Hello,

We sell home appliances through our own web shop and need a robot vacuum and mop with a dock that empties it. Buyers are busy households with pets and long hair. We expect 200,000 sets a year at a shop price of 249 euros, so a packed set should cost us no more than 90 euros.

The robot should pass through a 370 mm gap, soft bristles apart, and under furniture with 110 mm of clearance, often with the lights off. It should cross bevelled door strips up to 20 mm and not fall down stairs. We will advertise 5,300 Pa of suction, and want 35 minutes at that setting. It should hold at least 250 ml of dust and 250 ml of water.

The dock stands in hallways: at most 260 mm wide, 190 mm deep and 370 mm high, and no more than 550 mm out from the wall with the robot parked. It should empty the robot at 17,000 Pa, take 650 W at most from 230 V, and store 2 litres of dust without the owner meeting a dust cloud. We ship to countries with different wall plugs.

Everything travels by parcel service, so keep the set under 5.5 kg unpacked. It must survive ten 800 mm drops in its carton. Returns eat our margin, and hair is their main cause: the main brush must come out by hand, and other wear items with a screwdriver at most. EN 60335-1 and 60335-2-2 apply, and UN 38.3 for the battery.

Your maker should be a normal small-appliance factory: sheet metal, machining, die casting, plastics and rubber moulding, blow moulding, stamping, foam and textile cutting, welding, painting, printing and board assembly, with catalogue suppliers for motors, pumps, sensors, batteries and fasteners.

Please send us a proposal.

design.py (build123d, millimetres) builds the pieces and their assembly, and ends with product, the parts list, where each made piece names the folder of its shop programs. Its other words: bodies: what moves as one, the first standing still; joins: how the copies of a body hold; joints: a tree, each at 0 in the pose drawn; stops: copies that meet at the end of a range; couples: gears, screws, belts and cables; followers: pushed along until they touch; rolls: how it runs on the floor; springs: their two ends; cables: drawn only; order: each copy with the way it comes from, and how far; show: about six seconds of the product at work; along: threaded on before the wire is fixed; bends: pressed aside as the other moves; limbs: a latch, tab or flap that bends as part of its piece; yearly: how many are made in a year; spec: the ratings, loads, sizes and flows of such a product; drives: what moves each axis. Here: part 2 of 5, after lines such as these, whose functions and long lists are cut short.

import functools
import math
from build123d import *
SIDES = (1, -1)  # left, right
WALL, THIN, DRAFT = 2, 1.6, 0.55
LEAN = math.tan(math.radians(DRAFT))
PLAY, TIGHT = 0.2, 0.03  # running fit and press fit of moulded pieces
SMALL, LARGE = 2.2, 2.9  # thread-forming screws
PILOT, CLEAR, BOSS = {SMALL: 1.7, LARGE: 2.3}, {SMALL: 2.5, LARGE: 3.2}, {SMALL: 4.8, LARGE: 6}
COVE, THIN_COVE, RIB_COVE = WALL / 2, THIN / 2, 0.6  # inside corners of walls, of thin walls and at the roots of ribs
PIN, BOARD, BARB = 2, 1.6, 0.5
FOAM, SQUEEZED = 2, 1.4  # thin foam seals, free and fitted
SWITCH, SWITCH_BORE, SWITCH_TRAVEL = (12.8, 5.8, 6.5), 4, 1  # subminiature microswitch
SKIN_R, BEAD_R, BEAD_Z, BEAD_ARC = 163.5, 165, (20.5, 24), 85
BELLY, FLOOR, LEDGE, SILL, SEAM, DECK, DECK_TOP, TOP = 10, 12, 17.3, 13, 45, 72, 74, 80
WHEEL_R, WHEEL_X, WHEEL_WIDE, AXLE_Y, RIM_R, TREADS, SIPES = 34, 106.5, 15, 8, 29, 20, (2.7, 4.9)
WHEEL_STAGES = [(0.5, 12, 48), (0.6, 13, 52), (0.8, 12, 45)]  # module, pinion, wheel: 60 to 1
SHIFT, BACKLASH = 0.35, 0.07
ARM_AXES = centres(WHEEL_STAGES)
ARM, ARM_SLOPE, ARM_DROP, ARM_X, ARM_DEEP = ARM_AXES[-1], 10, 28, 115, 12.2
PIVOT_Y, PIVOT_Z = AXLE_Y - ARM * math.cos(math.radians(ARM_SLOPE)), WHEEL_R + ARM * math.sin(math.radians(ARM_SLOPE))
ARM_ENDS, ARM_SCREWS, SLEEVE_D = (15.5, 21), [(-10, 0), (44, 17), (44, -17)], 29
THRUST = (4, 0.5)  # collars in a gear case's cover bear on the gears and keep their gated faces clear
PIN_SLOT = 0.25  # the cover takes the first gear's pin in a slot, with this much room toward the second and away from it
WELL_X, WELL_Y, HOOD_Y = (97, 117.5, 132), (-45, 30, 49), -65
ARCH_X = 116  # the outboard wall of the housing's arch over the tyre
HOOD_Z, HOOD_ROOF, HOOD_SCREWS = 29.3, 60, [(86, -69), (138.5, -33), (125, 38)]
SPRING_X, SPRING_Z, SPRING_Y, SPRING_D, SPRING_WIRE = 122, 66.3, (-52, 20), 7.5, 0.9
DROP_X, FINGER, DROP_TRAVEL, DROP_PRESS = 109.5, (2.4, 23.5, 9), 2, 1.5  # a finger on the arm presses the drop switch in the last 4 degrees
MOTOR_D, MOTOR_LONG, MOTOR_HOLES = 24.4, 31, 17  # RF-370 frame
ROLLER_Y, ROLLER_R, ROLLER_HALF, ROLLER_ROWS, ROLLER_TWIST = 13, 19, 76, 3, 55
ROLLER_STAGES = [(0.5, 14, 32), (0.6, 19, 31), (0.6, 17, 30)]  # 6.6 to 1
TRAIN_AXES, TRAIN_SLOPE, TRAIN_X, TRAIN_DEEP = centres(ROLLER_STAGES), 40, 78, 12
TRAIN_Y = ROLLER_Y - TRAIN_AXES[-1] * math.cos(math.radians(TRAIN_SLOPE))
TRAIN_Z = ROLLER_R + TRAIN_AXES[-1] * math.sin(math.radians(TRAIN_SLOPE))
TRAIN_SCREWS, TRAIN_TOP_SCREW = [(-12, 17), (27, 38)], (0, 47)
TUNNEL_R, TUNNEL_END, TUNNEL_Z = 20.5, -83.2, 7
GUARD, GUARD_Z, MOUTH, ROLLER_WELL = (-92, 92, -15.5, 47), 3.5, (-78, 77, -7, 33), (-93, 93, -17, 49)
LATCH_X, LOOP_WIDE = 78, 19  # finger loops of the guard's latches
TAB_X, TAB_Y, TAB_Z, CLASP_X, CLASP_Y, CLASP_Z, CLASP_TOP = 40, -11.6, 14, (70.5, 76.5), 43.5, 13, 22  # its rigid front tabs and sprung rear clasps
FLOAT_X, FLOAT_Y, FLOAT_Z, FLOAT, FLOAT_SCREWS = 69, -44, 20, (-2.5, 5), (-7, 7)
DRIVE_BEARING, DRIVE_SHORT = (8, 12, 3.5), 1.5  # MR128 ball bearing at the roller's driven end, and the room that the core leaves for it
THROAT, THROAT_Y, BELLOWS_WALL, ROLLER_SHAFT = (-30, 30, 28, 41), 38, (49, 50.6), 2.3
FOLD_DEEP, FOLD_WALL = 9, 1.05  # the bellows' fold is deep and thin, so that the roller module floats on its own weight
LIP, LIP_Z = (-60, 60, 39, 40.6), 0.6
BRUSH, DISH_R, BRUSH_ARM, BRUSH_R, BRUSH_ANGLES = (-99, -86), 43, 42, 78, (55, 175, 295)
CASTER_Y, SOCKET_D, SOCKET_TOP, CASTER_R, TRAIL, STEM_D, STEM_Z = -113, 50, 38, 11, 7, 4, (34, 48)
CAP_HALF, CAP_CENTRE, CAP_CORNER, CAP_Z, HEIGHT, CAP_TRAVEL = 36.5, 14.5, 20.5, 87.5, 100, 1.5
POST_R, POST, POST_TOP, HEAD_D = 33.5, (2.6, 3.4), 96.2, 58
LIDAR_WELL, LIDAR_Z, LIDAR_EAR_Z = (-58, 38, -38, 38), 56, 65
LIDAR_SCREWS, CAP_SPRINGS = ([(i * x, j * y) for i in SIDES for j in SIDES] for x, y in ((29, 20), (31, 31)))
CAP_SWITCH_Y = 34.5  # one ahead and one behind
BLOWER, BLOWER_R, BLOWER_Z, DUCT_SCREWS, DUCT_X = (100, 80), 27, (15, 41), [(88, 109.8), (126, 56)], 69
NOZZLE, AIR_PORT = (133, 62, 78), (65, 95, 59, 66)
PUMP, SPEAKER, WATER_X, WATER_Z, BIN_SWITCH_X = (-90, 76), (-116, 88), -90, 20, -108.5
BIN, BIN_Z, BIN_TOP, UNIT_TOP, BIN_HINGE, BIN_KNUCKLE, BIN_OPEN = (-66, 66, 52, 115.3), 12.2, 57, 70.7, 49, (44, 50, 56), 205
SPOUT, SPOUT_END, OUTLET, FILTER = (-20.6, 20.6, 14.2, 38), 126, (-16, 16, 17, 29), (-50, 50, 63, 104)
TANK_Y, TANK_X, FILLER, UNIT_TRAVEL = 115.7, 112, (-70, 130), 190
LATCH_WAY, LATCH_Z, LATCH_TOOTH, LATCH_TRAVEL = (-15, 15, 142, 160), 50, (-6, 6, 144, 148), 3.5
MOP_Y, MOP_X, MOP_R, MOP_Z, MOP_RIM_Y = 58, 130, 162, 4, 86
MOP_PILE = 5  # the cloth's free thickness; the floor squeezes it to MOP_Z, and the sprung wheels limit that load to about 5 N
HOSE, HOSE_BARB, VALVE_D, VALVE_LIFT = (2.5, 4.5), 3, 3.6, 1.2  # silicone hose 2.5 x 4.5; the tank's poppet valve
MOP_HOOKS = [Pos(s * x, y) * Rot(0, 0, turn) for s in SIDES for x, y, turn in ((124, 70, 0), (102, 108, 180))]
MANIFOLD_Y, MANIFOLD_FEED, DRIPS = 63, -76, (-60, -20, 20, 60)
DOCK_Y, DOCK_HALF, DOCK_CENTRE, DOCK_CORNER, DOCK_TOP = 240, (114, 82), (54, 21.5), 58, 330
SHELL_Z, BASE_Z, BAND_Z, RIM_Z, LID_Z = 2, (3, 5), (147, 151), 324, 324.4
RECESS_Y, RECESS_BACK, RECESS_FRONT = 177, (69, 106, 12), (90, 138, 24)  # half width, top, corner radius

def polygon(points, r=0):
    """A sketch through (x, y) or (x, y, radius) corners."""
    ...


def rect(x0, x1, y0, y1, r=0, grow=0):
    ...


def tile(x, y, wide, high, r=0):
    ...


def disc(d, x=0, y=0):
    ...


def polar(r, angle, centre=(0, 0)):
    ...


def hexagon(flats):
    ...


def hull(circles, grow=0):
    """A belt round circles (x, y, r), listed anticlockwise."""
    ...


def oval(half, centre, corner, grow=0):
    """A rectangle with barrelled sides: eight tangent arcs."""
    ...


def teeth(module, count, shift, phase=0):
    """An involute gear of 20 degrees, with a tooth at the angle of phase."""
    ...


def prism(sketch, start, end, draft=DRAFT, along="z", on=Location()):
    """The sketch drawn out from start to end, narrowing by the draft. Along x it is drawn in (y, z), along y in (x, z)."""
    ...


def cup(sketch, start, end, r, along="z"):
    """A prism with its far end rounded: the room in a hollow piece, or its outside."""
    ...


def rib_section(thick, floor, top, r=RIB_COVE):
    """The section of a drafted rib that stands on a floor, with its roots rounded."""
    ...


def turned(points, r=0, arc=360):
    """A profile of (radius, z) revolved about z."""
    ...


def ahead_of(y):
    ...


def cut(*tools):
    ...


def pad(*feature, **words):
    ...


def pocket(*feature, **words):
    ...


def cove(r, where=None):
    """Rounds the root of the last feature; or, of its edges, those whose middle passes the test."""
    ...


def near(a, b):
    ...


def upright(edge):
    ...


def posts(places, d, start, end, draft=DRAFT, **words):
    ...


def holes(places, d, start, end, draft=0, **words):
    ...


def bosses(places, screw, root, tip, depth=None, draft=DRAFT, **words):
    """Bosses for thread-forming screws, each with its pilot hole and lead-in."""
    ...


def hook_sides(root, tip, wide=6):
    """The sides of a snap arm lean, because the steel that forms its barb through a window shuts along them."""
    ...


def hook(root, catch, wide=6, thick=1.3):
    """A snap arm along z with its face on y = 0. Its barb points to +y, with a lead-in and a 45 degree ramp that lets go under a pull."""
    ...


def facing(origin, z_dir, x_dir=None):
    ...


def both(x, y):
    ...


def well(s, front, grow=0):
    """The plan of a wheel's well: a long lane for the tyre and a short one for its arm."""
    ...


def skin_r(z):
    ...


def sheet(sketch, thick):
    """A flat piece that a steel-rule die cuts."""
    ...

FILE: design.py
# ---------------------------------------------------------------- lidar guard and cap
def post_outline(grow=0):
    return tile(POST_R, 0, POST[0] + 2 * grow, POST[1] + 2 * grow)


def make_lidar_guard():
    under = TOP - WALL
    with BuildPart() as guard:
        add(turned([(POST_R - 1.5, under - WALL), (POST_R + 4, under - WALL), (POST_R + 4, under), (POST_R + 1.9, under), (POST_R + 1.8, TOP - 0.3), (POST_R - 1.4, TOP - 0.3)]))
        for x, y in CAP_SPRINGS:
            pad(hull([(x, y, 4.2), (x * 0.84, y * 0.84, 4.2)]), under - WALL, under, 0)
        for s in SIDES:  # a foot that meets the deck, and a finger on a switch
            pad(rect(-4, 4, s * (POST_R + 3), s * (POST_R + 9)), DECK_TOP + CAP_TRAVEL, under, 0)
            pad(tile(0, s * CAP_SWITCH_Y, 5, 2.6), under - WALL, LIDAR_Z + 9)
        add([prism(post_outline(0.1), TOP - 0.3, POST_TOP, on=Rot(0, 0, a)) for a in range(0, 360, 90)])
        holes(CAP_SPRINGS, 4, under - 3, under + 1)
    return guard.part


def cap_body(inset):
    crown = 300
    plan = Rot(0, 0, 45) * oval((CAP_HALF,) * 2, (CAP_CENTRE,) * 2, CAP_CORNER, -inset)
    body = prism(plan, CAP_Z - inset, HEIGHT, 4) & Solid.make_sphere(crown - inset, Plane((0, 0, HEIGHT - crown), z_dir=(1, 0, 0), x_dir=(0, 0, -1)))
    body = body.solid()
    return body.fillet(5.5 - inset, body.faces().sort_by(Axis.Z)[-1].edges())


def make_lidar_cap():
    with BuildPart() as cap:
        add(cap_body(0))
        cut(cap_body(THIN))
        for angle in range(0, 360, 90):
            add(prism(post_outline(1.2), HEIGHT, CAP_Z + 3.5, on=Rot(0, 0, angle)) & cap_body(THIN / 2))
            pocket(post_outline(0.08), CAP_Z + 3, POST_TOP, on=Rot(0, 0, angle))
    return cap.part


# ---------------------------------------------------------------- gears
def pinion_of(stage):
    return teeth(stage[0], stage[1], SHIFT)


def wheel_of(stage):
    return teeth(stage[0], stage[2], -SHIFT, 180 + 180 / stage[2])


def gear_wheel(stage, low, high, hub):
    """A toothed rim on a web, cored from both faces."""
    pad(wheel_of(stage), low, high, 0)
    inner = stage[0] * (stage[2] - 3.2) - 2.6
    if inner > hub + 3:
        core = (high - low - THIN) / 2
        cut(*[prism(disc(inner) - disc(hub), z, z + way * core, 0) for z, way in ((low, 1), (high, -1))])


def motor_pinion(stage, shaft):
    with BuildPart() as gear:
        pad(pinion_of(stage), 2.4, 6.6, 0)
        holes([(0, 0)], shaft - TIGHT, 0, 8)
    return gear.part


def cluster(stages, k, deep):
    """The k-th compound gear of a train: its wheel lies in one layer of the case and its pinion in the other."""
    low, high = THIN + PLAY, deep - THRUST[1] - PLAY
    wheel, pinion = ((2.4, 6.2), (6.2, high)) if k == 0 else ((7.6, high), (low + 0.3, 7.6))
    with BuildPart() as gear:
        gear_wheel(stages[k], *wheel, stages[k + 1][0] * (stages[k + 1][1] + 3))
        pad(pinion_of(stages[k + 1]), *pinion, 0)
        posts([(0, 0)], 4.6, low, high, 0)
        holes([(0, 0)], PIN + PLAY, 0, deep)
    return gear.part


@functools.cache
def make_wheel_pinion():
    return motor_pinion(WHEEL_STAGES[0], PIN)


@functools.cache
def make_wheel_first_gear():
    return cluster(WHEEL_STAGES, 0, ARM_DEEP)


@functools.cache
def make_wheel_second_gear():
    return cluster(WHEEL_STAGES, 1, ARM_DEEP)


JOURNAL, BUSH, SPIGOT, TAIL = 8, (11, 6), 6.5, 6  # output gears: journal, its bush, the hexagon that drives, the tail journal


def output_gear(stage, deep, neck, nose, journal=JOURNAL - 0.15):
    with BuildPart() as gear:
        gear_wheel(stage, 2.2, 7.2, JOURNAL + 1.4)
        posts([(0, 0)], JOURNAL + 1.4, 7.2, THIN + PLAY)
        posts([(0, 0)], JOURNAL + 0.4, 7.2, deep - PLAY)
        posts([(0, 0)], TAIL, deep - PLAY, deep + 2.6)
        posts([(0, 0)], journal, THIN + PLAY, neck)
        pad(hexagon(SPIGOT), neck, nose)
        holes([(0, 0)], 3.6, deep + 2.6, 0.5, 1)
        holes([(0, 0)], PILOT[LARGE] + 0.1, nose, -1, DRAFT)
    return gear.part


@functools.cache
def make_axle_gear():
    return output_gear(WHEEL_STAGES[2], ARM_DEEP, -5, -12)


def make_roller_pinion():
    return motor_pinion(ROLLER_STAGES[0], ROLLER_SHAFT)


def make_roller_first_gear():
    return cluster(ROLLER_STAGES, 0, TRAIN_DEEP)


def make_roller_second_gear():
    return cluster(ROLLER_STAGES, 1, TRAIN_DEEP)


def make_roller_drive_gear():
    return output_gear(ROLLER_STAGES[2], TRAIN_DEEP, -2 - DRIVE_SHORT, -6.5 - DRIVE_SHORT, DRIVE_BEARING[0] + 0.05)


# ---------------------------------------------------------------- wheel modules
def arm_frame(s):
    """A wheel's arm: x runs from the motor to the axle, z outward."""
    return facing((s * ARM_X, PIVOT_Y, PIVOT_Z), (s, 0, 0), (0, *polar(1, -ARM_SLOPE)))


def arm_outline(grow=0):
    return hull([(0, 0, ARM_ENDS[0]), (ARM, 0, ARM_ENDS[1])], grow)


def motor_holes(pitch):
    return [(0, s * pitch / 2) for s in SIDES]


def arm_lug():
    outline = ((-4, 57), (0.5, 57), (0, 62), (0, 70.5), (-4, 70.5), (-4.8, 69.5), (-4.8, 67.8), (-3.6, 67.1), (-3.6, 64))
    return Rot(0, 0, ARM_SLOPE) * polygon([(SPRING_Y[0] - PIVOT_Y + u, z - PIVOT_Z) for u, z in outline])


def arm_finger(grow=0):
    """It stands upright at full drop."""
    return Rot(0, 0, ARM_SLOPE + ARM_DROP) * rect(-FINGER[0] / 2, FINGER[0] / 2, SLEEVE_D / 2 - 1, FINGER[1], 0.5, grow)


@functools.cache
def make_left_arm():
    pins = [(u, 0) for u in ARM_AXES[1:3]]
    with BuildPart() as arm:
        pad(arm_outline(), ARM_DEEP, 0)
        pad(arm_lug(), SPRING_X - ARM_X + 2, SPRING_X - ARM_X - 2)  # takes the spring's hook under its nose
        pad((arm_finger(0.5) & arm_lug()).face(), 0, SPRING_X - ARM_X - 1.5, 1)  # a web from the finger to the lug
        cut(cup(arm_outline(-THIN), ARM_DEEP, THIN, THIN_COVE))
        posts([(0, 0)], SLEEVE_D + 0.3, 0, -21)
        pad(arm_finger(), 0, -FINGER[2])
        posts(pins, 5, 0, -3, 0)
        posts([(ARM, 0)], BUSH[0] + 3.6, 0, THIN - BUSH[1])
        cut(cup(disc(MOTOR_D + 0.6), -21, 0, RIB_COVE))
        bosses(ARM_SCREWS, SMALL, THIN, ARM_DEEP, 9)
        holes(pins, PIN - TIGHT, THIN, -2)
        holes([(ARM, 0)], BUSH[0] + 0.02, THIN, THIN - BUSH[1], DRAFT)
        holes([(0, 0)], 7.8, 0, THIN)
        holes(motor_holes(MOTOR_HOLES), 3.2, 0, THIN)
    return arm.part


def make_right_arm():
    with BuildPart() as arm:
        add(make_left_arm().mirror(Plane.XZ))
    return arm.part


def case_cover(outline, deep, pins, output, screws):
    """The lid of a gear case, with the seats of its pins and of the output's tail."""
    pad(outline, deep, deep + THIN, 0)
    posts(pins, 4.6, deep + THIN, deep + 3.1, 0)
    posts([output], TAIL + 3.4, deep + THIN, deep + 2.8, 0)
    posts(pins, THRUST[0], deep, deep - THRUST[1], 0)
    holes(pins, PIN + 0.05, deep - THRUST[1], deep + 2.1)
    holes([output], TAIL + PLAY, deep, deep + 3)
    holes(screws, CLEAR[SMALL], deep, deep + THIN)


@functools.cache
def make_arm_cover():
    with BuildPart() as cover:
        case_cover(arm_outline(), ARM_DEEP, [(u, 0) for u in ARM_AXES[1:3]], (ARM, 0), ARM_SCREWS)
        pocket(hull([(ARM_AXES[1] + s * PIN_SLOT, 0, (PIN + 0.05) / 2) for s in SIDES]), ARM_DEEP - THRUST[1], ARM_DEEP + 2.1, 0)
        posts([(0, 0)], 6.6, ARM_DEEP, ARM_DEEP - 2.5, 0)
        posts([(0, 0)], 6.6, ARM_DEEP + THIN, WELL_X[2] - ARM_X - 0.3, 0)
        holes([(0, 0)], 3 + PLAY, WELL_X[2] - ARM_X, ARM_DEEP - 1.2)
    return cover.part


WHEEL_FACES = (WHEEL_X - WHEEL_WIDE / 2 - ARM_X, WHEEL_X + WHEEL_WIDE / 2 - ARM_X)


@functools.cache
def make_wheel():
    back, front = WHEEL_FACES
    with BuildPart() as wheel:
        add(turned([(0, -14), (RIM_R - 1.9, -14, COVE), (RIM_R - 1.8, back), (RIM_R, back), (RIM_R, -13), (RIM_R - 0.15, front), (RIM_R - 1.7, front), (RIM_R - 1.9, -12, COVE), (0, -12)]))
        posts([(0, 0)], 11, -12.5, -5)
        cove(COVE)
        add([prism(rib_section(1.2, -12, -9), 5, RIM_R - 1, 0, "x", on=Rot(0, 0, a)) for a in range(0, 360, 60)])
        pocket(hexagon(SPIGOT + 0.1), -5, -12)
        holes([(0, 0)], CLEAR[LARGE], -15, -11)
    return wheel.part


@functools.cache
def make_tyre():
    back, front = WHEEL_FACES
    middle, pitch = (back + front) / 2, 360 / TREADS
    with BuildPart() as tyre:
        add(turned([(RIM_R, back), (WHEEL_R, back, 1), (WHEEL_R, front, 1), (RIM_R - 0.15, front), (RIM_R, -13)]))
        cut(prism(disc(2 * WHEEL_R + 2) - disc(2 * WHEEL_R - 2.4), middle - 0.5, middle + 0.5, 0))
        cut(*[prism(disc(2 * WHEEL_R + 2) - disc(2 * WHEEL_R - 0.6), middle + s * z - 0.25, middle + s * z + 0.25, 0) for s in SIDES for z in SIPES])
        cut(*[prism(rect(WHEEL_R - 1.8, WHEEL_R + 1, -1.1, 1.1), z, middle, 0, on=Rot(0, 0, (k + turn) * pitch)) for z, turn in ((back, 0), (front, 0.5)) for k in range(TREADS)])
    return tyre.part


def hood_body(s, grow, foot):
    """A wheel housing's outside, or the room in it: a flat roof, and an arch over the tyre."""
    plan = prism(well(s, HOOD_Y, grow + 0.2), foot, DECK)
    lane = prism(rect(s * 90, s * (ARCH_X + grow), -70, 60), HOOD_ROOF - 1, DECK) & prism(disc(2 * (WHEEL_R + 1.8 + grow), AXLE_Y, WHEEL_R), s * 80, s * 130, 0, "x")
    return plan & (ahead_of(60) - prism(rect(-200, 200, -200, 200), HOOD_ROOF + grow, 130, 0)).fuse(lane)


def hood_room():
    room = hood_body(1, 0, HOOD_Z - 0.01).solid()
    return room.fillet(RIB_COVE, room.edges().filter_by_position(Axis.Z, HOOD_ROOF - 1, DECK))


DROP_SWITCH_Y = PIVOT_Y + FINGER[0] / 2 + 1 + SWITCH[2] / 2


def sleeve_arch():
    """The opening in which the arm's motor sleeve turns, drawn in (y, z)."""
    r, foot = SLEEVE_D / 2, HOOD_Z - 1
    return polygon([(PIVOT_Y - r - 0.35, foot), (PIVOT_Y + r + 0.35, foot), (PIVOT_Y + r + 0.1, PIVOT_Z + r + 0.1, r), (PIVOT_Y - r - 0.1, PIVOT_Z + r + 0.1, r)])


@functools.cache
def make_left_wheel_housing():
    roof = HOOD_ROOF + 1.8
    with BuildPart() as hood:
        add(hood_body(1, 1.8, HOOD_Z))
        cove(THIN_COVE, lambda p: near(p.X, ARCH_X + 1.8) and near(p.Z, roof) and near(p.Y, AXLE_Y))
        for (x, y), root in zip(HOOD_SCREWS, ((98, -63), (130, -33), (120, 30))):
            pad(hull([(x, y, 3.8), (*root, 3.8)]), HOOD_Z, HOOD_Z + WALL, 0)
        pad(polygon([(PIVOT_Y - 4.2, HOOD_Z), (PIVOT_Y + 4.2, HOOD_Z), (PIVOT_Y + 3.5, PIVOT_Z + 3.5, 3.3), (PIVOT_Y - 3.5, PIVOT_Z + 3.5, 3.3)]), WELL_X[2] + 1, WELL_X[2] + 3.6, 0, "x")
        cut(hood_room())
        pocket(sleeve_arch(), WELL_X[0] - 3, WELL_X[0] + 1, 0, "x")
        holes([(PIVOT_Y, PIVOT_Z)], 3 - TIGHT, WELL_X[2] - 1, WELL_X[2] + 4, along="x")
        holes(HOOD_SCREWS, CLEAR[LARGE], HOOD_Z, HOOD_Z + WALL)
        pad(rect(ARM_X + 3, WELL_X[2] + 0.5, AXLE_Y + 1, AXLE_Y + 2.8), HOOD_ROOF, WHEEL_R + ARM_ENDS[1])  # the arm's upper stop
        cove(RIB_COVE - 0.1, lambda p: near(p.Z, HOOD_ROOF) and abs(p.Y - AXLE_Y - 1.9) < 1)
        pocket(rect(SPRING_X - 2.5, SPRING_X + 2.5, SPRING_Y[0] - 4.95, SPRING_Y[0] + 9), HOOD_ROOF - 1, roof + 1, 0)
        pad(rect(SPRING_X - 2, SPRING_X + 2, SPRING_Y[1], SPRING_Y[1] + 3.6), roof, DECK - 0.6)  # takes the other hook, which the deck keeps on
        pad(tile(DROP_X, DROP_SWITCH_Y + 1, 15.2, 7.5) - tile(DROP_X, DROP_SWITCH_Y, SWITCH[0] + 0.1, SWITCH[2]), roof, roof + 1.2, 0)
        pocket(rect(ARM_X - FINGER[2] - 0.6, ARM_X + 0.6, PIVOT_Y - 13.5, PIVOT_Y + FINGER[0] / 2 + 0.6), HOOD_ROOF - 1, roof + 1, 0)  # for the arm's finger
        pocket(rect(ARM_X, SPRING_X, SPRING_Y[0] - 4.95, PIVOT_Y + FINGER[0] / 2 + 0.6), HOOD_ROOF - 1, roof + 1, 0)  # and its web
    return hood.part


def make_right_wheel_housing():
    with BuildPart() as hood:
        add(make_left_wheel_housing().mirror(Plane.YZ))
    return hood.part


# ---------------------------------------------------------------- caster
FORK_TOP = 30


def make_caster_fork():
    ball, top, half = SOCKET_D / 2 - 1, FORK_TOP, 10.4
    bowl = lambda r, low: turned([(0, low), (r - 2.5, low, r * 0.5), (r, top), (0, top)])
    with BuildPart() as fork:
        add(bowl(ball, 6))
        cut(bowl(ball - 1.8, 7.8))
        add(prism(rect(-half, half, TRAIL - 12, TRAIL + 12, 4, WALL), 5, 2 * CASTER_R + 3) & bowl(ball - 0.9, 6.9))
        pocket(rect(-half, half, TRAIL - 12, TRAIL + 12, 2), 5, 2 * CASTER_R + 1)
        posts([(0, 0)], 8.2, 2 * CASTER_R + 2, STEM_Z[0])
        holes([(0, 0)], STEM_D - TIGHT, STEM_Z[0], 2 * CASTER_R + 3)
        holes([(TRAIL, CASTER_R)], PIN - TIGHT, -ball, ball, along="x")
    return fork.part


def make_caster_roller():
    with BuildPart() as roller:
        with BuildSketch(Plane.XZ):
            with BuildLine():
                ThreePointArc((CASTER_R - 2, -9.5), (CASTER_R, 0), (CASTER_R - 2, 9.5))
                Polyline((CASTER_R - 2, 9.5), (7.7, 9.5), (7.5, 1), (2.8, 1), (2.6, 10), (PIN / 2 + 0.2, 10), (PIN / 2 + 0.1, 0), (PIN / 2 + 0.2, -10), (2.6, -10), (2.8, -1), (7.5, -1), (7.7, -9.5), (CASTER_R - 2, -9.5))
            make_face()
        revolve(axis=Axis.Z)
    return roller.part


STEM_LONG, STEM_HEAD = 22.5, (7, 1.6)


def make_caster_stem():
    with BuildPart() as stem:
        add(turned([(0, -STEM_LONG), (STEM_D / 2 - 0.3, -STEM_LONG), (STEM_D / 2, 0.5 - STEM_LONG), (STEM_D / 2, 0), (STEM_HEAD[0] / 2, 0, 0.3), (STEM_HEAD[0] / 2, STEM_HEAD[1], 0.5), (0, STEM_HEAD[1])]))
    return stem.part


# ---------------------------------------------------------------- roller module
def train_frame():
    """The roller's gear train: x runs from the motor to the roller, z outward."""
    return facing((TRAIN_X, TRAIN_Y, TRAIN_Z), (1, 0, 0), (0, *polar(1, -TRAIN_SLOPE)))


def train_axes():
    return [polar(u, -TRAIN_SLOPE, (TRAIN_Y, TRAIN_Z)) for u in TRAIN_AXES]


def train_outline(grow=0):
    return hull([(-11, TUNNEL_Z + 4.2, 4), (32, TUNNEL_Z + 4.2, 4), (26, 34, 10), (TRAIN_Y, TRAIN_Z, 14.5)], grow)


BEARING_Z = THIN - DRIVE_BEARING[2]

def make_roller_gear_case():
    """Drawn in (y, z) of the robot; its own z points outward."""
    motor, *pins, output = train_axes()
    with BuildPart() as case:
        pad(train_outline(), TRAIN_DEEP, 0)
        cut(cup(train_outline(-1.4), TRAIN_DEEP, THIN, THIN_COVE))
        posts([output], DRIVE_BEARING[1] + 3.6, 0, BEARING_Z - 1.2)
        posts(pins[1:], 4.6, 0, -1.2, 0)  # closes this pin's seat; the motor's face closes the other
        posts(TRAIN_SCREWS, BOSS[SMALL] + 0.4, THIN, TRAIN_DEEP)
        bosses([TRAIN_TOP_SCREW], SMALL, THIN, TRAIN_DEEP, 9)
        holes(TRAIN_SCREWS, CLEAR[SMALL] + 0.2, 0, TRAIN_DEEP, DRAFT)
        holes(pins, PIN - TIGHT, THIN, 0)
        holes([output], DRIVE_BEARING[1] - TIGHT, BEARING_Z, THIN)
        holes([output], DRIVE_BEARING[1] - 1.6, BEARING_Z - 2, THIN)  # the lip stops the outer ring and keeps hair off the seal
        holes([motor], 10.2, 0, THIN)
        holes([polar(s * 8, 90 - TRAIN_SLOPE, motor) for s in SIDES], 2.7, 0, THIN)
    return case.part


def make_roller_gear_cover():
    _, *pins, output = train_axes()
    with BuildPart() as cover:
        case_cover(train_outline(), TRAIN_DEEP, pins, output, [*TRAIN_SCREWS, TRAIN_TOP_SCREW])
    return cover.part


def tunnel(radius, start, end, foot):
    """A half round over the roller, with skirts that spread by the draft."""
    spread = 2 * radius * LEAN
    section = [(ROLLER_Y - radius - spread, foot), (ROLLER_Y + radius + spread, foot), (ROLLER_Y + radius, ROLLER_R + radius, radius - 0.1), (ROLLER_Y - radius, ROLLER_R + radius, radius - 0.1)]
    return prism(polygon(section), start - 1, end + 1, 0, "x") & prism(rect(start, end, -50, 70), foot, 60)


END_CAP = 6.8  # half width of the roller's end cap


def throat_bore():
    return cup(rect(*THROAT, 2), THROAT_Y, ROLLER_Y + 6, COVE, "y")


def float_arm():
    """From the housing to a pivot, drawn in (y, z)."""
    heel = FLOOR + (FLOAT_Y - ROLLER_WELL[2]) * math.tan(math.radians(FLOAT[0]))  # lands on the chassis at the bottom of the float
    return polygon([(FLOAT_Y - 4, FLOAT_Z - 4, 3.9), (-22, FLOAT_Z - 4), (-20, heel), (-6, heel), (-4, 28), (FLOAT_Y - 4, FLOAT_Z + 4, 3.9)])


def tab_ledge(s):
    return rect(s * TAB_X - 5, s * TAB_X + 5, TAB_Y + 0.1, TAB_Y + 2.5)


@functools.cache
def make_roller_housing():
    x0, x1, z0, z1 = THROAT
    with BuildPart() as housing:
        add(tunnel(TUNNEL_R + WALL, TUNNEL_END - WALL, TRAIN_X + 3, TUNNEL_Z))
        pad(rect(TUNNEL_END - 8.8, TUNNEL_END, ROLLER_Y - END_CAP - 2.2, ROLLER_Y + END_CAP + 2.2), TUNNEL_Z, ROLLER_R + END_CAP + 2.1)
        cove(COVE, lambda p: abs(p.X - TUNNEL_END + WALL) < 0.3 and abs(p.Y - ROLLER_Y) < END_CAP + 3 and TUNNEL_Z + 1 < p.Z < ROLLER_R + END_CAP + 3)
        pad(rect(x0 - 1.8, x1 + 1.8, ROLLER_Y + 3, THROAT_Y), z0 - 1.8, z1 + 1.8)
        fillet(housing.edges(Select.NEW).filter_by_position(Axis.Z, z0, DECK), THIN_COVE)
        for (y, z), root in zip(TRAIN_SCREWS, (TUNNEL_Z, 30)):  # bosses for the gear case
            pad(polygon([(y - 2.7, root), (y + 2.7, root), (y + 2.5, z + 2.5, 2.4), (y - 2.5, z + 2.5, 2.4)]), TRAIN_X - 6.2, TRAIN_X + 1, 0, "x")
        for s in SIDES:  # arms to the pivots
            add(prism(float_arm(), s * 60, s * 70, 0, "x") & prism(rect(s * (FLOAT_X - 6), s * (FLOAT_X - 2.9), -60, 0), FLOOR, 30))
            posts([(FLOAT_Y, FLOAT_Z)], 4, s * (FLOAT_X - 4), s * (FLOAT_X + 2), 0, along="x")
        pad(rect(-10, 10, ROLLER_Y - 6, ROLLER_Y - 4.2), ROLLER_R + TUNNEL_R, 49.4)  # meets the lidar's well at the top of the float
        for s in SIDES:  # a ledge for each tab of the guard, and a stirrup for each clasp
            pad(tab_ledge(s), TAB_Z - 2.5, TAB_Z, 0)
            pad(rect(s * (CLASP_X[0] - 2.1), s * (CLASP_X[1] + 2.1), ROLLER_Y + TUNNEL_R + 1, CLASP_Y + 2.6), TUNNEL_Z + 1, CLASP_Z)
            pocket(rect(s * (CLASP_X[0] - 0.3), s * (CLASP_X[1] + 0.3), ROLLER_Y + TUNNEL_R + WALL + 0.6, CLASP_Y + PLAY), CLASP_Z, TUNNEL_Z)
        room = tunnel(TUNNEL_R, TUNNEL_END, TRAIN_X + 6, TUNNEL_Z - 1).solid()
        cut(room.fillet(COVE, room.faces().sort_by(Axis.X)[0].edges().filter_by_position(Axis.Z, TUNNEL_Z, DECK)), prism(rect(TRAIN_X, 100, -30, 50), 0, 60, 0))
        cut(cup(rect(TUNNEL_END - 7, TUNNEL_END + 2, ROLLER_Y - END_CAP - 0.3, ROLLER_Y + END_CAP + 0.3, COVE), TUNNEL_Z, ROLLER_R + END_CAP + 0.1, RIB_COVE))
        pocket(tile(TRAIN_X - 3.1, TRAIN_SCREWS[0][0], 3, 2.2), TUNNEL_Z, TRAIN_SCREWS[0][1] - 2.6, 1)
        cut(throat_bore())
        holes(TRAIN_SCREWS, PILOT[SMALL], TRAIN_X, TRAIN_X - 6.2, along="x")
    return housing.part


@functools.cache
def make_pivot_cap():
    with BuildPart() as cap:
        pad(hull([(0, y, 2.6) for y in FLOAT_SCREWS]), 0, WALL, 0)
        holes([(0, y) for y in FLOAT_SCREWS], CLEAR[SMALL], 0, WALL)
    return cap.part


def bellows_sleeve(side, rings=slice(None)):
    """The outside (1) or the inside (0) of the bellows."""
    front, back = BELLOWS_WALL
    cuff = [(THROAT_Y - 3.2, 1.6, 1.3), (THROAT_Y + 0.2, 1.6, 1.3)]
    fold = [(THROAT_Y + 0.6, 1.8, FOLD_WALL), (THROAT_Y + 5, FOLD_DEEP, FOLD_WALL), (front - 1.6, 1.7, FOLD_WALL)]
    steps = [*cuff, *fold, (front - 1.2, 1.4, 1.2), (back + 0.5, 1.4, 1.2), (BIN[2], 2.1, 0.75), (BIN[2] + 1.6, 3.3, 0.72)]
    return Solid.make_loft([Plane.XZ.offset(-y) * rect(*THROAT, 0, grow + side * wall).outer_wire() for y, grow, wall in steps[rings]], ruled=True)


def make_bellows():
    """One end is stretched over the housing's throat; the other stands in the chassis's fork, and the bin folds its flared lip, drawn free, back by 1.3 to 1.5."""
    front, back = BELLOWS_WALL
    with BuildPart() as bellows:
        add(bellows_sleeve(1))
        for start, end in ((front - 1.2, front + 0.3), (back - 0.3, back + 0.5)):
            pad(rect(*THROAT, 0, 3.8), start, end, 0, "y")
        cut(bellows_sleeve(0))
    return bellows.part


def finger_loop(s, inset, front):
    """A D, with its straight side toward the roller."""
    half, back = LOOP_WIDE / 2 - inset, GUARD[3] + 7.5 - 2 * inset
    return polygon([(s * LATCH_X + u * half, y, r) for u, y, r in ((-1, front, 0), (1, front, 0), (1, back, 7 - inset), (-1, back, 7 - inset))])


@functools.cache
def make_roller_guard():
    """Two rigid tabs hang on the housing in front. Behind, two hairpin clasps lock with square barbs; a push on the loops frees them."""
    root = TUNNEL_Z - 0.5
    tab = [(TAB_Y + u, z) for u, z in ((-2.1, root), (-0.15, root), (0, TAB_Z + 0.1), (1.3, TAB_Z + 0.1), (1.3, TAB_Z + 0.9), (0, TAB_Z + 2.4), (-1.8, TAB_Z + 2.4))]
    clasp = [(CLASP_Y + u, *rest) for u, *rest in ((-6.9, root), (-6.6, CLASP_TOP, 2.7), (-0.8, CLASP_TOP, 2.7), (-0.3, CLASP_Z + 3.6), (0.9, CLASP_Z + 1.1), (0.9, CLASP_Z + 0.35), (0, CLASP_Z + 0.2),
                                                   (-0.07, root), (-1.4, root), (-1.9, CLASP_TOP - 1.2, 1.5), (-5.4, CLASP_TOP - 1.2, 1.5), (-5.7, root))]
    with BuildPart() as guard:
        pad(rect(*GUARD, 2.5), TUNNEL_Z, GUARD_Z, 25)
        pocket(rect(*MOUTH, 1), GUARD_Z, TUNNEL_Z, 3)
        for s in SIDES:
            x0, x1 = (s * x for x in CLASP_X)
            add(prism(polygon(tab), s * TAB_X - 5, s * TAB_X + 5, 0, "x") & Pos(s * TAB_X, TAB_Y) * hook_sides(root, TAB_Z + 3, 8))
            pocket(rect(s * TAB_X - 4.2, s * TAB_X + 4.2, TAB_Y - 0.25, TAB_Y + 1.8), GUARD_Z, TUNNEL_Z, 1)  # the tab's window
            pocket(polygon([(MOUTH[3] - 2, GUARD_Z), (GUARD[3], GUARD_Z), (GUARD[3], GUARD_Z + 2)]), s * (LATCH_X + 0.5), s * 95, 0, "x")  # the side bars rise toward the rear
            pocket(rect(s * LATCH_X - LOOP_WIDE / 2 - 1, s * LATCH_X + LOOP_WIDE / 2 + 1, CLASP_Y - 5.7, GUARD[3] + 1), GUARD_Z, TUNNEL_Z, 0)
            add(prism(polygon(clasp), x0 - s, x1 + s, 0, "x") & prism(rect(x0, x1, 30, 50), root, CLASP_TOP + 1))
            pad(finger_loop(s, 0, CLASP_Y - 1.4), TUNNEL_Z, GUARD_Z + 0.6, 0)
            pocket(finger_loop(s, 1.8, CLASP_Y - 0.06), GUARD_Z, TUNNEL_Z, 0)
        pad(rect(TUNNEL_END - 2, TUNNEL_END + 1, ROLLER_Y - 5, ROLLER_Y + 5), TUNNEL_Z, ROLLER_R - END_CAP - 0.1)  # carries the end cap
        pad(rect(TUNNEL_END - 3.8, TUNNEL_END - 1.9, ROLLER_Y - 5, ROLLER_Y + 5), TUNNEL_Z, ROLLER_R + 2)  # and keeps it in
        add([prism(tile(TUNNEL_END - WALL / 2 + i * 2, ROLLER_Y + j * 15, 1.6, 4), TUNNEL_Z, TUNNEL_Z + 2.5, 3) for i in SIDES for j in SIDES])  # straddle the housing's end wall
        pocket(rect(*LIP), TUNNEL_Z, GUARD_Z)
    return guard.part


def make_scraper_lip():
    """Its root is pulled through the guard's slot; its blade slopes forward to the floor."""
    front, back = LIP[2:]
    root = [(front - 1, TUNNEL_Z), (front - 1, TUNNEL_Z + 1.2), (back + 1, TUNNEL_Z + 1.2), (back + 1, TUNNEL_Z), (back, TUNNEL_Z), (back, GUARD_Z), (front, GUARD_Z), (front, TUNNEL_Z)]
    blade = [(front - 0.7, GUARD_Z), (back + BARB, GUARD_Z), (back + BARB, GUARD_Z - 0.6), (MOUTH[3] + 0.5, LIP_Z), (MOUTH[3] - 1, LIP_Z), (MOUTH[3] - 1, LIP_Z + 0.6)]
    with BuildPart() as lip:
        pad(polygon(root), *LIP[:2], 0, "x")
        pad(polygon(blade), -MOUTH[1], MOUTH[1], 0, "x")
    return lip.part


CORE_R, SLEEVE_R, IDLE_BEARING = 8, 10.5, (5, 11, 5)  # 685 ball bearing


DRIVE_END = ROLLER_HALF - DRIVE_SHORT


def core_blank():
    end = CORE_R - ROLLER_HALF * LEAN
    return turned([(0, -ROLLER_HALF), (end, -ROLLER_HALF), (CORE_R, 0), (end, DRIVE_END), (0, DRIVE_END)])


def make_roller_core():
    with BuildPart() as core:
        add(core_blank())
        pocket(disc(IDLE_BEARING[1]), -ROLLER_HALF, IDLE_BEARING[2] - ROLLER_HALF)
        pocket(disc(10.2), IDLE_BEARING[2] - ROLLER_HALF, DRIVE_END - 8, 0.6)
        pocket(hexagon(SPIGOT + 0.15), DRIVE_END, DRIVE_END - 9)
    return core.part


def chevron(section, turn):
    """A row that winds one way to the middle of the roller and back."""
    half = Solid.extrude_linear_with_rotation(Rot(0, 0, turn) * section, (0, 0, 0), (0, 0, ROLLER_HALF - 3), ROLLER_TWIST)
    return half.fuse(half.mirror(Plane.XY))


def bristle_row(turn=0):
    """A strip with a broad foot, which snaps into a T-slot of the sleeve."""
    tip = ROLLER_R - 0.08
    half = [(CORE_R + 0.7, 1.7), (CORE_R + 1.4, 1.7), (CORE_R + 1.4, 0.9), (tip, 1.7)]
    return chevron(polygon([*((r, -w) for r, w in half), *half[::-1]]), turn)


@functools.cache
def make_bristle_row():
    with BuildPart() as row:
        add(bristle_row())
    return row.part


@functools.cache
def make_roller_blades():
    pitch = 360 / ROLLER_ROWS
    with BuildPart() as blades:
        pad(disc(2 * SLEEVE_R), 2 - ROLLER_HALF, ROLLER_HALF - 2, 0, on=Rot(0, 0, -10))
        for k in range(ROLLER_ROWS):
            add(chevron(polygon([(SLEEVE_R - 0.8, -0.9), (ROLLER_R - 0.1, -0.6), (ROLLER_R - 0.1, 0.6), (SLEEVE_R - 0.8, 0.9)]), (k + 0.5) * pitch))
            cut(bristle_row(k * pitch))
        cut(core_blank())
    return blades.part


def make_roller_end_cap():
    """On the roller's axis; its stub stands in the bearing and its cup keeps hair out."""
    end = -ROLLER_HALF
    with BuildPart() as cap:
        posts([(0, 0)], 21, end - 2.4, end - 0.6, 0)
        pad(disc(21) - disc(18), end - 0.6, end + 1.4, 0)
        pad(tile(0, 0, 2 * END_CAP, 2 * END_CAP, 2), end - 2.4, end - 9)
        posts([(0, 0)], 6.4, end - 0.6, end, 0)
        posts([(0, 0)], IDLE_BEARING[0] + 0.02, end, end + IDLE_BEARING[2], 0)
        pocket(tile(0, 0, 2 * END_CAP - 3.6, 2 * END_CAP - 3.6, 1), end - 9, end - 2.4)
        holes([(0, 0)], 2, end - 3, end + IDLE_BEARING[2])
    return cap.part


# ---------------------------------------------------------------- side brush
SQUARE, BRUSH_SEAT = 5, 8.5


def tuft():
    """A bundle of bristles along x that fans out toward the floor."""
    rows = [(BRUSH_ARM - 5, 5.6, 2.4, 1.8), (BRUSH_ARM, 5, 2.4, 1.8), (BRUSH_ARM + 1, 4.85, 3.4, 2.2), (BRUSH_ARM + 18, 2.6, 7, 1.9), (BRUSH_R, 0.8, 14, 1.4)]
    return Solid.make_loft([Plane.YZ.offset(x) * tile(0, z, wide, high).outer_wire() for x, z, wide, high in rows], ruled=True)


@functools.cache
def make_bristle_tuft():
    with BuildPart() as bundle:
        add(tuft())
    return bundle.part


HUB_SEAT, HUB_RING, ARM_WIDE = 8, (5.5, 9.3), 4.8  # the soft arms are moulded into the rigid hub
HUB_CUP = [(0, 4.5), (11.4, 4.5, 7), (11.5, 14.5)]


@functools.cache
def make_brush_hub():
    inner, outer = HUB_RING
    with BuildPart() as hub:
        add(turned([*HUB_CUP, (outer + 0.2, 14.5), (outer, HUB_SEAT), (inner, HUB_SEAT), (inner - 0.1, 15), (0, 15)]))
        cut(*[prism(rect(outer - 1.5, 13, -ARM_WIDE / 2, ARM_WIDE / 2), HUB_SEAT, 15, -DRAFT, on=Rot(0, 0, angle)) for angle in range(0, 360, 120)])
        pocket(tile(0, 0, SQUARE + 0.05, SQUARE + 0.05), BRUSH_SEAT, 15, -DRAFT)
        holes([(0, 0)], 6.5, 4.5, BRUSH_SEAT - 1.6, 1)
        holes([(0, 0)], 3.2, 4.5, BRUSH_SEAT)
    return hub.part


def make_side_brush():
    arm = polygon([(7, HUB_SEAT), (16, HUB_SEAT, 20), (26, 4.8, 20), (BRUSH_ARM, 3.2), (BRUSH_ARM, 6.8), (26, 8.4, 20), (16, HUB_SEAT + 3.6, 20), (7, HUB_SEAT + 3.6)])
    with BuildPart() as brush:
        pad(disc(2 * HUB_RING[1] + 1), HUB_SEAT, HUB_SEAT + 3.6, 0)
        for angle in range(0, 360, 120):
            pad(arm, -ARM_WIDE / 2, ARM_WIDE / 2, 0, "y", Rot(0, 0, angle))
            cut(Rot(0, 0, angle) * tuft())
        cut(make_brush_hub())
        holes([(0, 0)], 2 * HUB_RING[0] - 1, 0, 15)
    return brush.part


# ---------------------------------------------------------------- air path of the robot
def duct_outline(grow=0):
    x, y = BLOWER
    return hull([(DUCT_X + 3, y - 18, 3), (x, y, BLOWER_R - 3), (DUCT_X + 3, y + 18, 3)], grow)


def air_port(x0, x1):
    return prism(rect(*AIR_PORT, 1), x0, x1, 0, "x")


def make_blower_duct():
    foot = BLOWER_Z[1] + WALL
    with BuildPart() as duct:
        pad(duct_outline(), foot, UNIT_TOP)
        for x, y in DUCT_SCREWS:
            pad(hull([(x, y, 3.4), ((x + BLOWER[0]) / 2, (y + BLOWER[1]) / 2, 5)]), foot, foot + WALL, 0)
        cut(cup(duct_outline(-1.8), foot, UNIT_TOP - 1.8, THIN_COVE))
        holes(DUCT_SCREWS, CLEAR[LARGE], foot, foot + WALL)
        cut(air_port(DUCT_X - 1, DUCT_X + 3))
    return duct.part


def make_blower_gasket():
    return sheet(duct_outline() - disc(32, *BLOWER), 3)


def make_blower_pad():
    return sheet(disc(44), 4)


def make_duct_seal():
    return sheet(rect(*AIR_PORT, 2, 3.5) - rect(*AIR_PORT, 1), 4.4)


def make_muffler():
    return sheet(rect(-20, 20, FLOOR, FLOOR + 46, 1), 4)


INLET_STUDS, OUTLET_STUDS, STUD_D = both(20, THROAT[3] + 6.5), both(10, OUTLET[3] + 3.8), 2.6


def bin_wall(z):
    """How far the bin's wall stands in from its rim at that height."""
    return (BIN_TOP - z) * LEAN


def knuckle(y, z, radius, root, way):
    """A hinge's eye, drawn in (y, z), with a web to the wall."""
    return hull([(y, z, radius), (root, z + way * radius, radius / 2)])


def bin_openings(window, studs, corner, y, deep):
    """A window in the bin's wall, and the holes on which its flap hangs."""
    return [prism(sketch, y, y + deep, 0, "y") for sketch in (rect(*window, corner), *(disc(STUD_D, *p) for p in studs))]


@functools.cache
def make_dust_bin():
    with BuildPart() as dust_bin:
        add(cup(rect(*BIN, 6), BIN_TOP, BIN_Z, COVE))
        pad(rect(*SPOUT, 2.5), BIN[3] - 1.5, SPOUT_END, along="y")
        cove(RIB_COVE)
        for s in SIDES:
            pad(polygon([(s * x, y) for x, y in ((20, TANK_Y + 5), (SPOUT[1] + 0.75, TANK_Y + 5), (SPOUT[1] + 0.75, TANK_Y + 5.6), (20, TANK_Y + 9))]), 24.5, 27.5, 0)  # barb that holds the tank
            pad(rect(s * 20, s * (SPOUT[1] + 3), BIN[3] - 1, TANK_Y + (TANK_TOP - 27.5) * LEAN), 24.5, 27.5, 0)  # shoulder on which the tank pushes the bin home
            pad(knuckle(BIN_HINGE, BIN_TOP, 2.4, BIN[2] + 0.3, -1.4), s * BIN_KNUCKLE[0], s * (BIN_KNUCKLE[1] - PLAY), 0, "x")
            holes([(BIN_HINGE, BIN_TOP)], PIN - TIGHT, s * BIN_KNUCKLE[0], s * BIN_KNUCKLE[1], along="x")
        cut(cup(rect(*BIN, 4.4, -THIN), BIN_TOP, BIN_Z + THIN, THIN_COVE))
        pocket(rect(*SPOUT, 1, -THIN), SPOUT_END, OUTLET_SEAT, along="y")
        cut(*bin_openings(THROAT, INLET_STUDS, 2, BIN[2], 4), *bin_openings(OUTLET, OUTLET_STUDS, 1, BIN[3], -4))
    return dust_bin.part


INLET_SEAT, OUTLET_SEAT, FLAP_T = BIN[2] + THIN + bin_wall(THROAT[2]), BIN[3] - 0.4, 0.8


def flap(opening, studs, lap, seat, wall, panel):
    """A silicone flap that hangs on two barbed studs and opens toward +y. Below its hinge it is as thick as the suction on it asks."""
    x0, x1, z0, z1 = opening
    with BuildPart() as leaf:
        pad(rect(x0 - lap, x1 + lap, z0 - lap / 2, studs[0][1] + 2.8, 1.5), seat, seat + FLAP_T, 0, "y")
        pad(rect(x0 - lap, x1 + lap, z0 - lap / 2, z1 - 1, 1.5), seat, seat + panel, 0, "y")
        posts(studs, STUD_D, seat, seat - wall, 0, along="y")
        posts(studs, STUD_D + 2 * BARB, seat - wall, seat - wall - 1.2, 28, along="y")
    return leaf.part


def make_inlet_flap():
    return flap(THROAT, INLET_STUDS, 3, INLET_SEAT, 1.8, FLAP_T)


def make_outlet_flap():
    return flap(OUTLET, OUTLET_STUDS, 1.8, OUTLET_SEAT, 1.5, 2.6)


def seal_backing():
    return rect(*BIN, 3, -THIN - SQUEEZED) - rect(*BIN, 1.8, -THIN - SQUEEZED - 1.2)


@functools.cache
def make_bin_seal():
    """Lies round a rib of the lid or of the filter's cover, and is squeezed against the wall."""
    return sheet(rect(*BIN, 3 + FOAM, FOAM - THIN - SQUEEZED) - rect(*BIN, 3, -THIN - SQUEEZED), FOAM)


def make_filter_gasket():
    return sheet(rect(*FILTER, 3, 2.5) - rect(*FILTER, 2), FOAM)


COVER_Z, COVER_TABS, FILTER_Z = 67.6, (-30, 30), BIN_TOP + THIN + SQUEEZED


def cover_windows(y0, y1):
    return [prism(tile(x, COVER_Z + THIN / 2, 10.4, THIN), y0, y1, 0, "y") for x in COVER_TABS]


@functools.cache
def make_bin_lid():
    with BuildPart() as lid:
        pad(rect(*BIN, 6), BIN_TOP, UNIT_TOP)
        pad(seal_backing(), BIN_TOP, BIN_TOP - FOAM - 0.2, 0)
        for s in SIDES:
            pad(knuckle(BIN_HINGE, BIN_TOP, 2.4, BIN[2] + 0.3, 1.4), s * BIN_KNUCKLE[1], s * BIN_KNUCKLE[2], 0, "x")
            holes([(BIN_HINGE, BIN_TOP)], PIN + PLAY, s * BIN_KNUCKLE[1], s * BIN_KNUCKLE[2], along="x")
        pocket(rect(*BIN, 4.4, -THIN), UNIT_TOP, BIN_TOP + THIN)
        pocket(rect(*FILTER, 2), BIN_TOP - 1, BIN_TOP + 2, 0)
        cut(air_port(BIN[1] - 3, BIN[1] + 1))
        pocket(tile(BIN[0], middle_of(BIN)[1], 6, 15), UNIT_TOP, COVER_Z, 1)  # for the cover's thumb tab
        cut(*cover_windows(BIN[2] - 1, BIN[2] + 3), *cover_windows(BIN[3] - 3, BIN[3] + 1))
    return lid.part


def make_filter_cover():
    with BuildPart() as cover:
        pad(rect(*BIN, 4.3, -THIN - 0.15), COVER_Z, COVER_Z + THIN, 0)
        for x in COVER_TABS:
            for y, way in ((BIN[2] + THIN, -1), (BIN[3] - THIN, 1)):
                tab = [(y - way, COVER_Z), (y - way * 0.1, COVER_Z), (y + way * BARB, COVER_Z + 0.8), (y + way * BARB, COVER_Z + THIN - BARB), (y, COVER_Z + THIN), (y - way, COVER_Z + THIN)]
                pad(polygon(tab), x - 5, x + 5, 0, "x")
        for y in (FILTER[2] - 1, FILTER[3] + 1):  # ribs that hold the filter down
            pad(tile(0, y, 90, 1.2), COVER_Z, FILTER_Z + 2)
        pad(seal_backing(), COVER_Z, COVER_Z - FOAM - 0.2, 0)
        pad(tile(BIN[0] + 2, middle_of(BIN)[1], 3.8, 14), COVER_Z + 0.8, COVER_Z + 2.4, 0)
    return cover.part


# ---------------------------------------------------------------- water path and mop
TANK_TOP = UNIT_TOP - 1.8


def tank_outline(grow=0):
    radius, front, side = skin_r(TANK_TOP) + 0.4 + grow, TANK_Y - grow, TANK_X + grow
    corner = math.sqrt(radius**2 - side**2)
    if corner < front + 1:
        side, corner = math.sqrt(radius**2 - (front + 3) ** 2), front + 3
    return Face(Wire([*Wire.make_polygon([(-side, corner), (-side, front), (side, front), (side, corner)], close=False).edges(), Edge.make_three_point_arc((side, corner), (0, radius), (-side, corner))]))


def latch_notch():
    """A finger reaches the latch through it."""
    return prism(rect(-12, 12, LATCH_WAY[3] - 1, 170), TANK_TOP, LATCH_Z - 1)


def tank_tunnel():
    """The tunnel for the bin's spout; behind its step the barbs catch."""
    x0, x1, z0, z1 = SPOUT
    return prism(rect(x0 - 1.5, x1 + 1.5, z0 - 0.5, z1 + 0.6, 2.5), SKIN_R + 1, TANK_Y + 5, along="y").fuse(prism(rect(*SPOUT, 2.5, 0.05), TANK_Y + 5, TANK_Y - 1, 0, "y"))


@functools.cache
def make_water_tank():
    roof = SPOUT[3] + 2.2
    with BuildPart() as tank:
        pad(tank_outline(), TANK_TOP, BIN_Z)
        fillet(tank.edges().group_by(Axis.Z)[0].sort_by(Axis.Y)[0], THIN)  # clears the root of the bay's wall
        room = prism(tank_outline(-THIN), TANK_TOP, BIN_Z + THIN)
        room = room - prism(rect(SPOUT[0] - 3.4, SPOUT[1] + 3.4, 110, 170), BIN_Z, roof) - prism(rect(*LATCH_WAY[:3], 170, 0, 2.1), roof - 1, TANK_TOP + 1)
        cut(room.fillet(THIN_COVE, room.edges() - room.faces().sort_by(Axis.Z)[-1].edges()))
        cut(tank_tunnel())
        way = prism(rect(*LATCH_WAY), TANK_TOP, roof)
        cut(way.fillet(RIB_COVE, [*way.faces().sort_by(Axis.Z)[0].edges(), *way.edges().filter_by(upright).group_by(Axis.Y)[0]]))
        cut(latch_notch())
        posts([(0, 151)], 3.6, roof, LATCH_Z - LATCH_TRAVEL)  # seats the latch's spring, and stops the latch
        posts([(WATER_X, WATER_Z)], 5.6, TANK_Y + 1, TANK_Y - 6, along="y")
        holes([(WATER_X, WATER_Z)], VALVE_D, TANK_Y - 6, TANK_Y + 3, along="y")
    return tank.part


def make_tank_lid():
    tongue = (tank_outline(-THIN - 0.15) - tank_outline(-THIN - 1.35) - rect(*LATCH_WAY[:3], 170, 0, 2.4)).face()
    with BuildPart() as lid:
        pad(tank_outline(), TANK_TOP, UNIT_TOP, 0)
        pad(tongue.fillet_2d(0.5, tongue.vertices()), TANK_TOP, TANK_TOP - 2, 0)
        dimple = lambda grow: Pos(*FILLER) * hull([(0, 0, 9.2), (17, 0, 4)], grow)  # takes the plug, its tab and a fingernail
        pad(dimple(1.8), TANK_TOP, TANK_TOP - 2, 0)
        pocket(dimple(0), UNIT_TOP, UNIT_TOP - 2, 0)
        holes([FILLER], 13, UNIT_TOP, TANK_TOP - 3)
        pocket(rect(*LATCH_TOOTH, 0, PLAY), TANK_TOP - 1, UNIT_TOP, 0)
    return lid.part


def make_tank_plug():
    with BuildPart() as plug:
        add(turned([(0, -1.8), (5, -1.8), (5, -6), (6.2, -6), (7, -4.4), (6.75, -3.9), (6.75, -2), (9, -2), (9, -0.2, 0.5), (0, -0.2)]))
        pad(hull([(8, 0, 3), (13, 0, 3)]), -2, -0.6, 0)
        holes([(0, 0)], 0.6, 0, -2)  # lets air in as the pump draws
    return plug.part


def make_tank_latch():
    x0, x1, y0, y1 = LATCH_TOOTH
    with BuildPart() as latch:
        pad(rect(LATCH_WAY[0] + 0.4, LATCH_WAY[1] - 0.4, LATCH_Z, TANK_TOP, 1), LATCH_WAY[3] - 0.4, LATCH_WAY[2] + 0.4, along="y")
        pad(polygon([(y0, TANK_TOP - 1), (y1, TANK_TOP - 1), (y1, DECK_TOP), (y1 - 1, DECK_TOP), (y0, UNIT_TOP)]), x0, x1, 0, "x")
        cut(cup(rect(-12, 12, LATCH_Z + WALL, TANK_TOP - WALL, 1.5), LATCH_WAY[3] - 0.4, LATCH_WAY[2] + 2.4, COVE, "y"))
    return latch.part


SOCKET_FLOOR = 6.8


def make_water_socket():
    """A silicone grommet in the chassis's wall. The tank's spigot enters at z = 0, the floor of its bore opens the poppet, and its tail slips over the pump's inlet."""
    (bore, outer), tail = (d / 2 for d in HOSE), TANK_Y - PUMP[1] - 9
    with BuildPart() as socket:
        add(turned([(3, 0.2), (4.1, 0.2), (4.6, 1.2), (4.05, 1.2), (4.05, 2.7), (5.5, 2.7), (5.5, 4.4), (4, 4.6), (4, 8), (outer, 9.5), (outer, tail), (bore, tail), (bore, 8.6),
                    (0.8, 8.2), (0.8, SOCKET_FLOOR), (2.55, SOCKET_FLOOR), (2.55, 1.4)]))
    return socket.part


def make_manifold():
    channel = lambda grow: hull([(MANIFOLD_FEED, MANIFOLD_Y, 1.6), (DRIPS[-1], MANIFOLD_Y, 1.6)], grow)
    drips = [(x, MANIFOLD_Y) for x in DRIPS]
    with BuildPart() as manifold:
        pad(channel(1.4), BELLY, BELLY - 3, 1)
        posts(drips, 3.4, BELLY - 3, MOP_Z + 0.3, 1)
        pocket(channel(0), BELLY, BELLY - 1.7, 1)
        holes(drips, 1.4, BELLY, MOP_Z, 1)
    return manifold.part


def mop_outline(grow=0):
    radius, front, side = MOP_R + grow, MOP_Y - grow, MOP_X + grow
    corner = math.sqrt(radius**2 - side**2)
    plan = Face(Wire([*Wire.make_polygon([(-side, corner), (-side, front), (side, front), (side, corner)], close=False).edges(), Edge.make_three_point_arc((side, corner), (0, radius), (-side, corner))]))
    return plan.fillet_2d(7 + grow, plan.vertices())


@functools.cache
def make_mop_plate():
    top = MOP_Z + 1.8
    with BuildPart() as plate:
        pad(mop_outline(-0.5), MOP_Z, top, 0)
        add(turned([(MOP_R - 8, MOP_Z), (BEAD_R - 0.3, MOP_Z, 1.5), (BEAD_R - 0.4, BELLY), (BEAD_R - 2.2, BELLY), (BEAD_R - 2.3, top, THIN_COVE), (MOP_R - 8, top)]) - ahead_of(MOP_RIM_Y))
        add([prism(tile(x, 105, 1.3, 56), top, BELLY) for x in range(-80, 81, 40)] + [prism(tile(0, y, 2 * x, 1.3), top, BELLY) for x, y in ((112, 80), (85, 130))])
        for place in MOP_HOOKS:
            add(place * hook(top - 0.5, FLOOR, thick=1.1))
            pocket(rect(-3.2, 3.2, -0.1, 1.4), MOP_Z, top, 0, on=place)
        holes([(x, MANIFOLD_Y) for x in DRIPS], 4, MOP_Z, top)
    return plate.part


def make_mop_cloth():
    return sheet(mop_outline(-4), MOP_PILE)


def make_mop_binding():
    return sheet(mop_outline() - mop_outline(-4), MOP_Z - 1)


# ---------------------------------------------------------------- dock
def dock_plan(z, inset=0):
    """The tower's outline at that height; it narrows toward the floor by the draft."""
    return Pos(0, DOCK_Y) * oval(DOCK_HALF, DOCK_CENTRE, DOCK_CORNER, -inset - (RIM_Z - z) * LEAN)


def tower(top, bottom, inset=0):
    return prism(dock_plan(top, inset), top, bottom)


def dock_front(x, z):
    """The y of the tower's front skin."""
    (cx, cy), inset = DOCK_CENTRE, (RIM_Z - z) * LEAN
    sag = DOCK_HALF[1] - cy - DOCK_CORNER
    reach = (cx**2 + sag**2) / (2 * sag)
    if abs(x) < cx * (reach + DOCK_CORNER - inset) / reach:
        return DOCK_Y - (cy + sag - reach) - math.sqrt((reach + DOCK_CORNER - inset) ** 2 - x**2)
    return DOCK_Y - cy - math.sqrt((DOCK_CORNER - inset) ** 2 - (abs(x) - cx) ** 2)


def recess_back(z):
    return RECESS_Y + (RECESS_BACK[1] - z) * 1.5 * LEAN


def recess(behind=0):
    """The hollow that takes the robot's tail: a flat back, and flanks that blend into the skin."""
    sections = []
    for spread in (0, 0.2, 0.4, 0.6, 0.8, 1, 1.01):
        half, top, corner = (a + (b - a) * spread + behind / 3 for a, b in zip(RECESS_BACK, RECESS_FRONT))
        side = [(half, z) for z in (-5 + (top - corner + 5) * k / 7 for k in range(7))] + [polar(corner, a, (half - corner, top - corner)) for a in (0, 22.5, 45, 67.5, 90)]
        side += [((half - corner) * k / 5, top) for k in (4, 3, 2, 1)]
        arch = [*side, (0, top), *[(-x, z) for x, z in side[::-1]]]
        rise = 0.2 * spread + 2.6 * spread**2 - 1.8 * spread**3
        depth = lambda x, z: recess_back(z) + (dock_front(x, z) - 0.3 - recess_back(z)) * rise if spread <= 1 else 150
        points = [Vector(x, depth(x, z) + behind, z) for x, z in arch]
        sections.append(Wire([Edge.make_spline(points), Edge.make_line(points[-1], points[0])]))
    return Solid(Shell([*Shell.make_loft(sections[:-1]).faces(), *Shell.make_loft(sections[-2:], ruled=True).faces(), Face(sections[0]), Face(sections[-1])]))


def lower_skin():
    body = tower(BAND_Z[0], SHELL_Z)
    return body.fillet(1.5, body.faces().sort_by(Axis.Z)[0].edges())
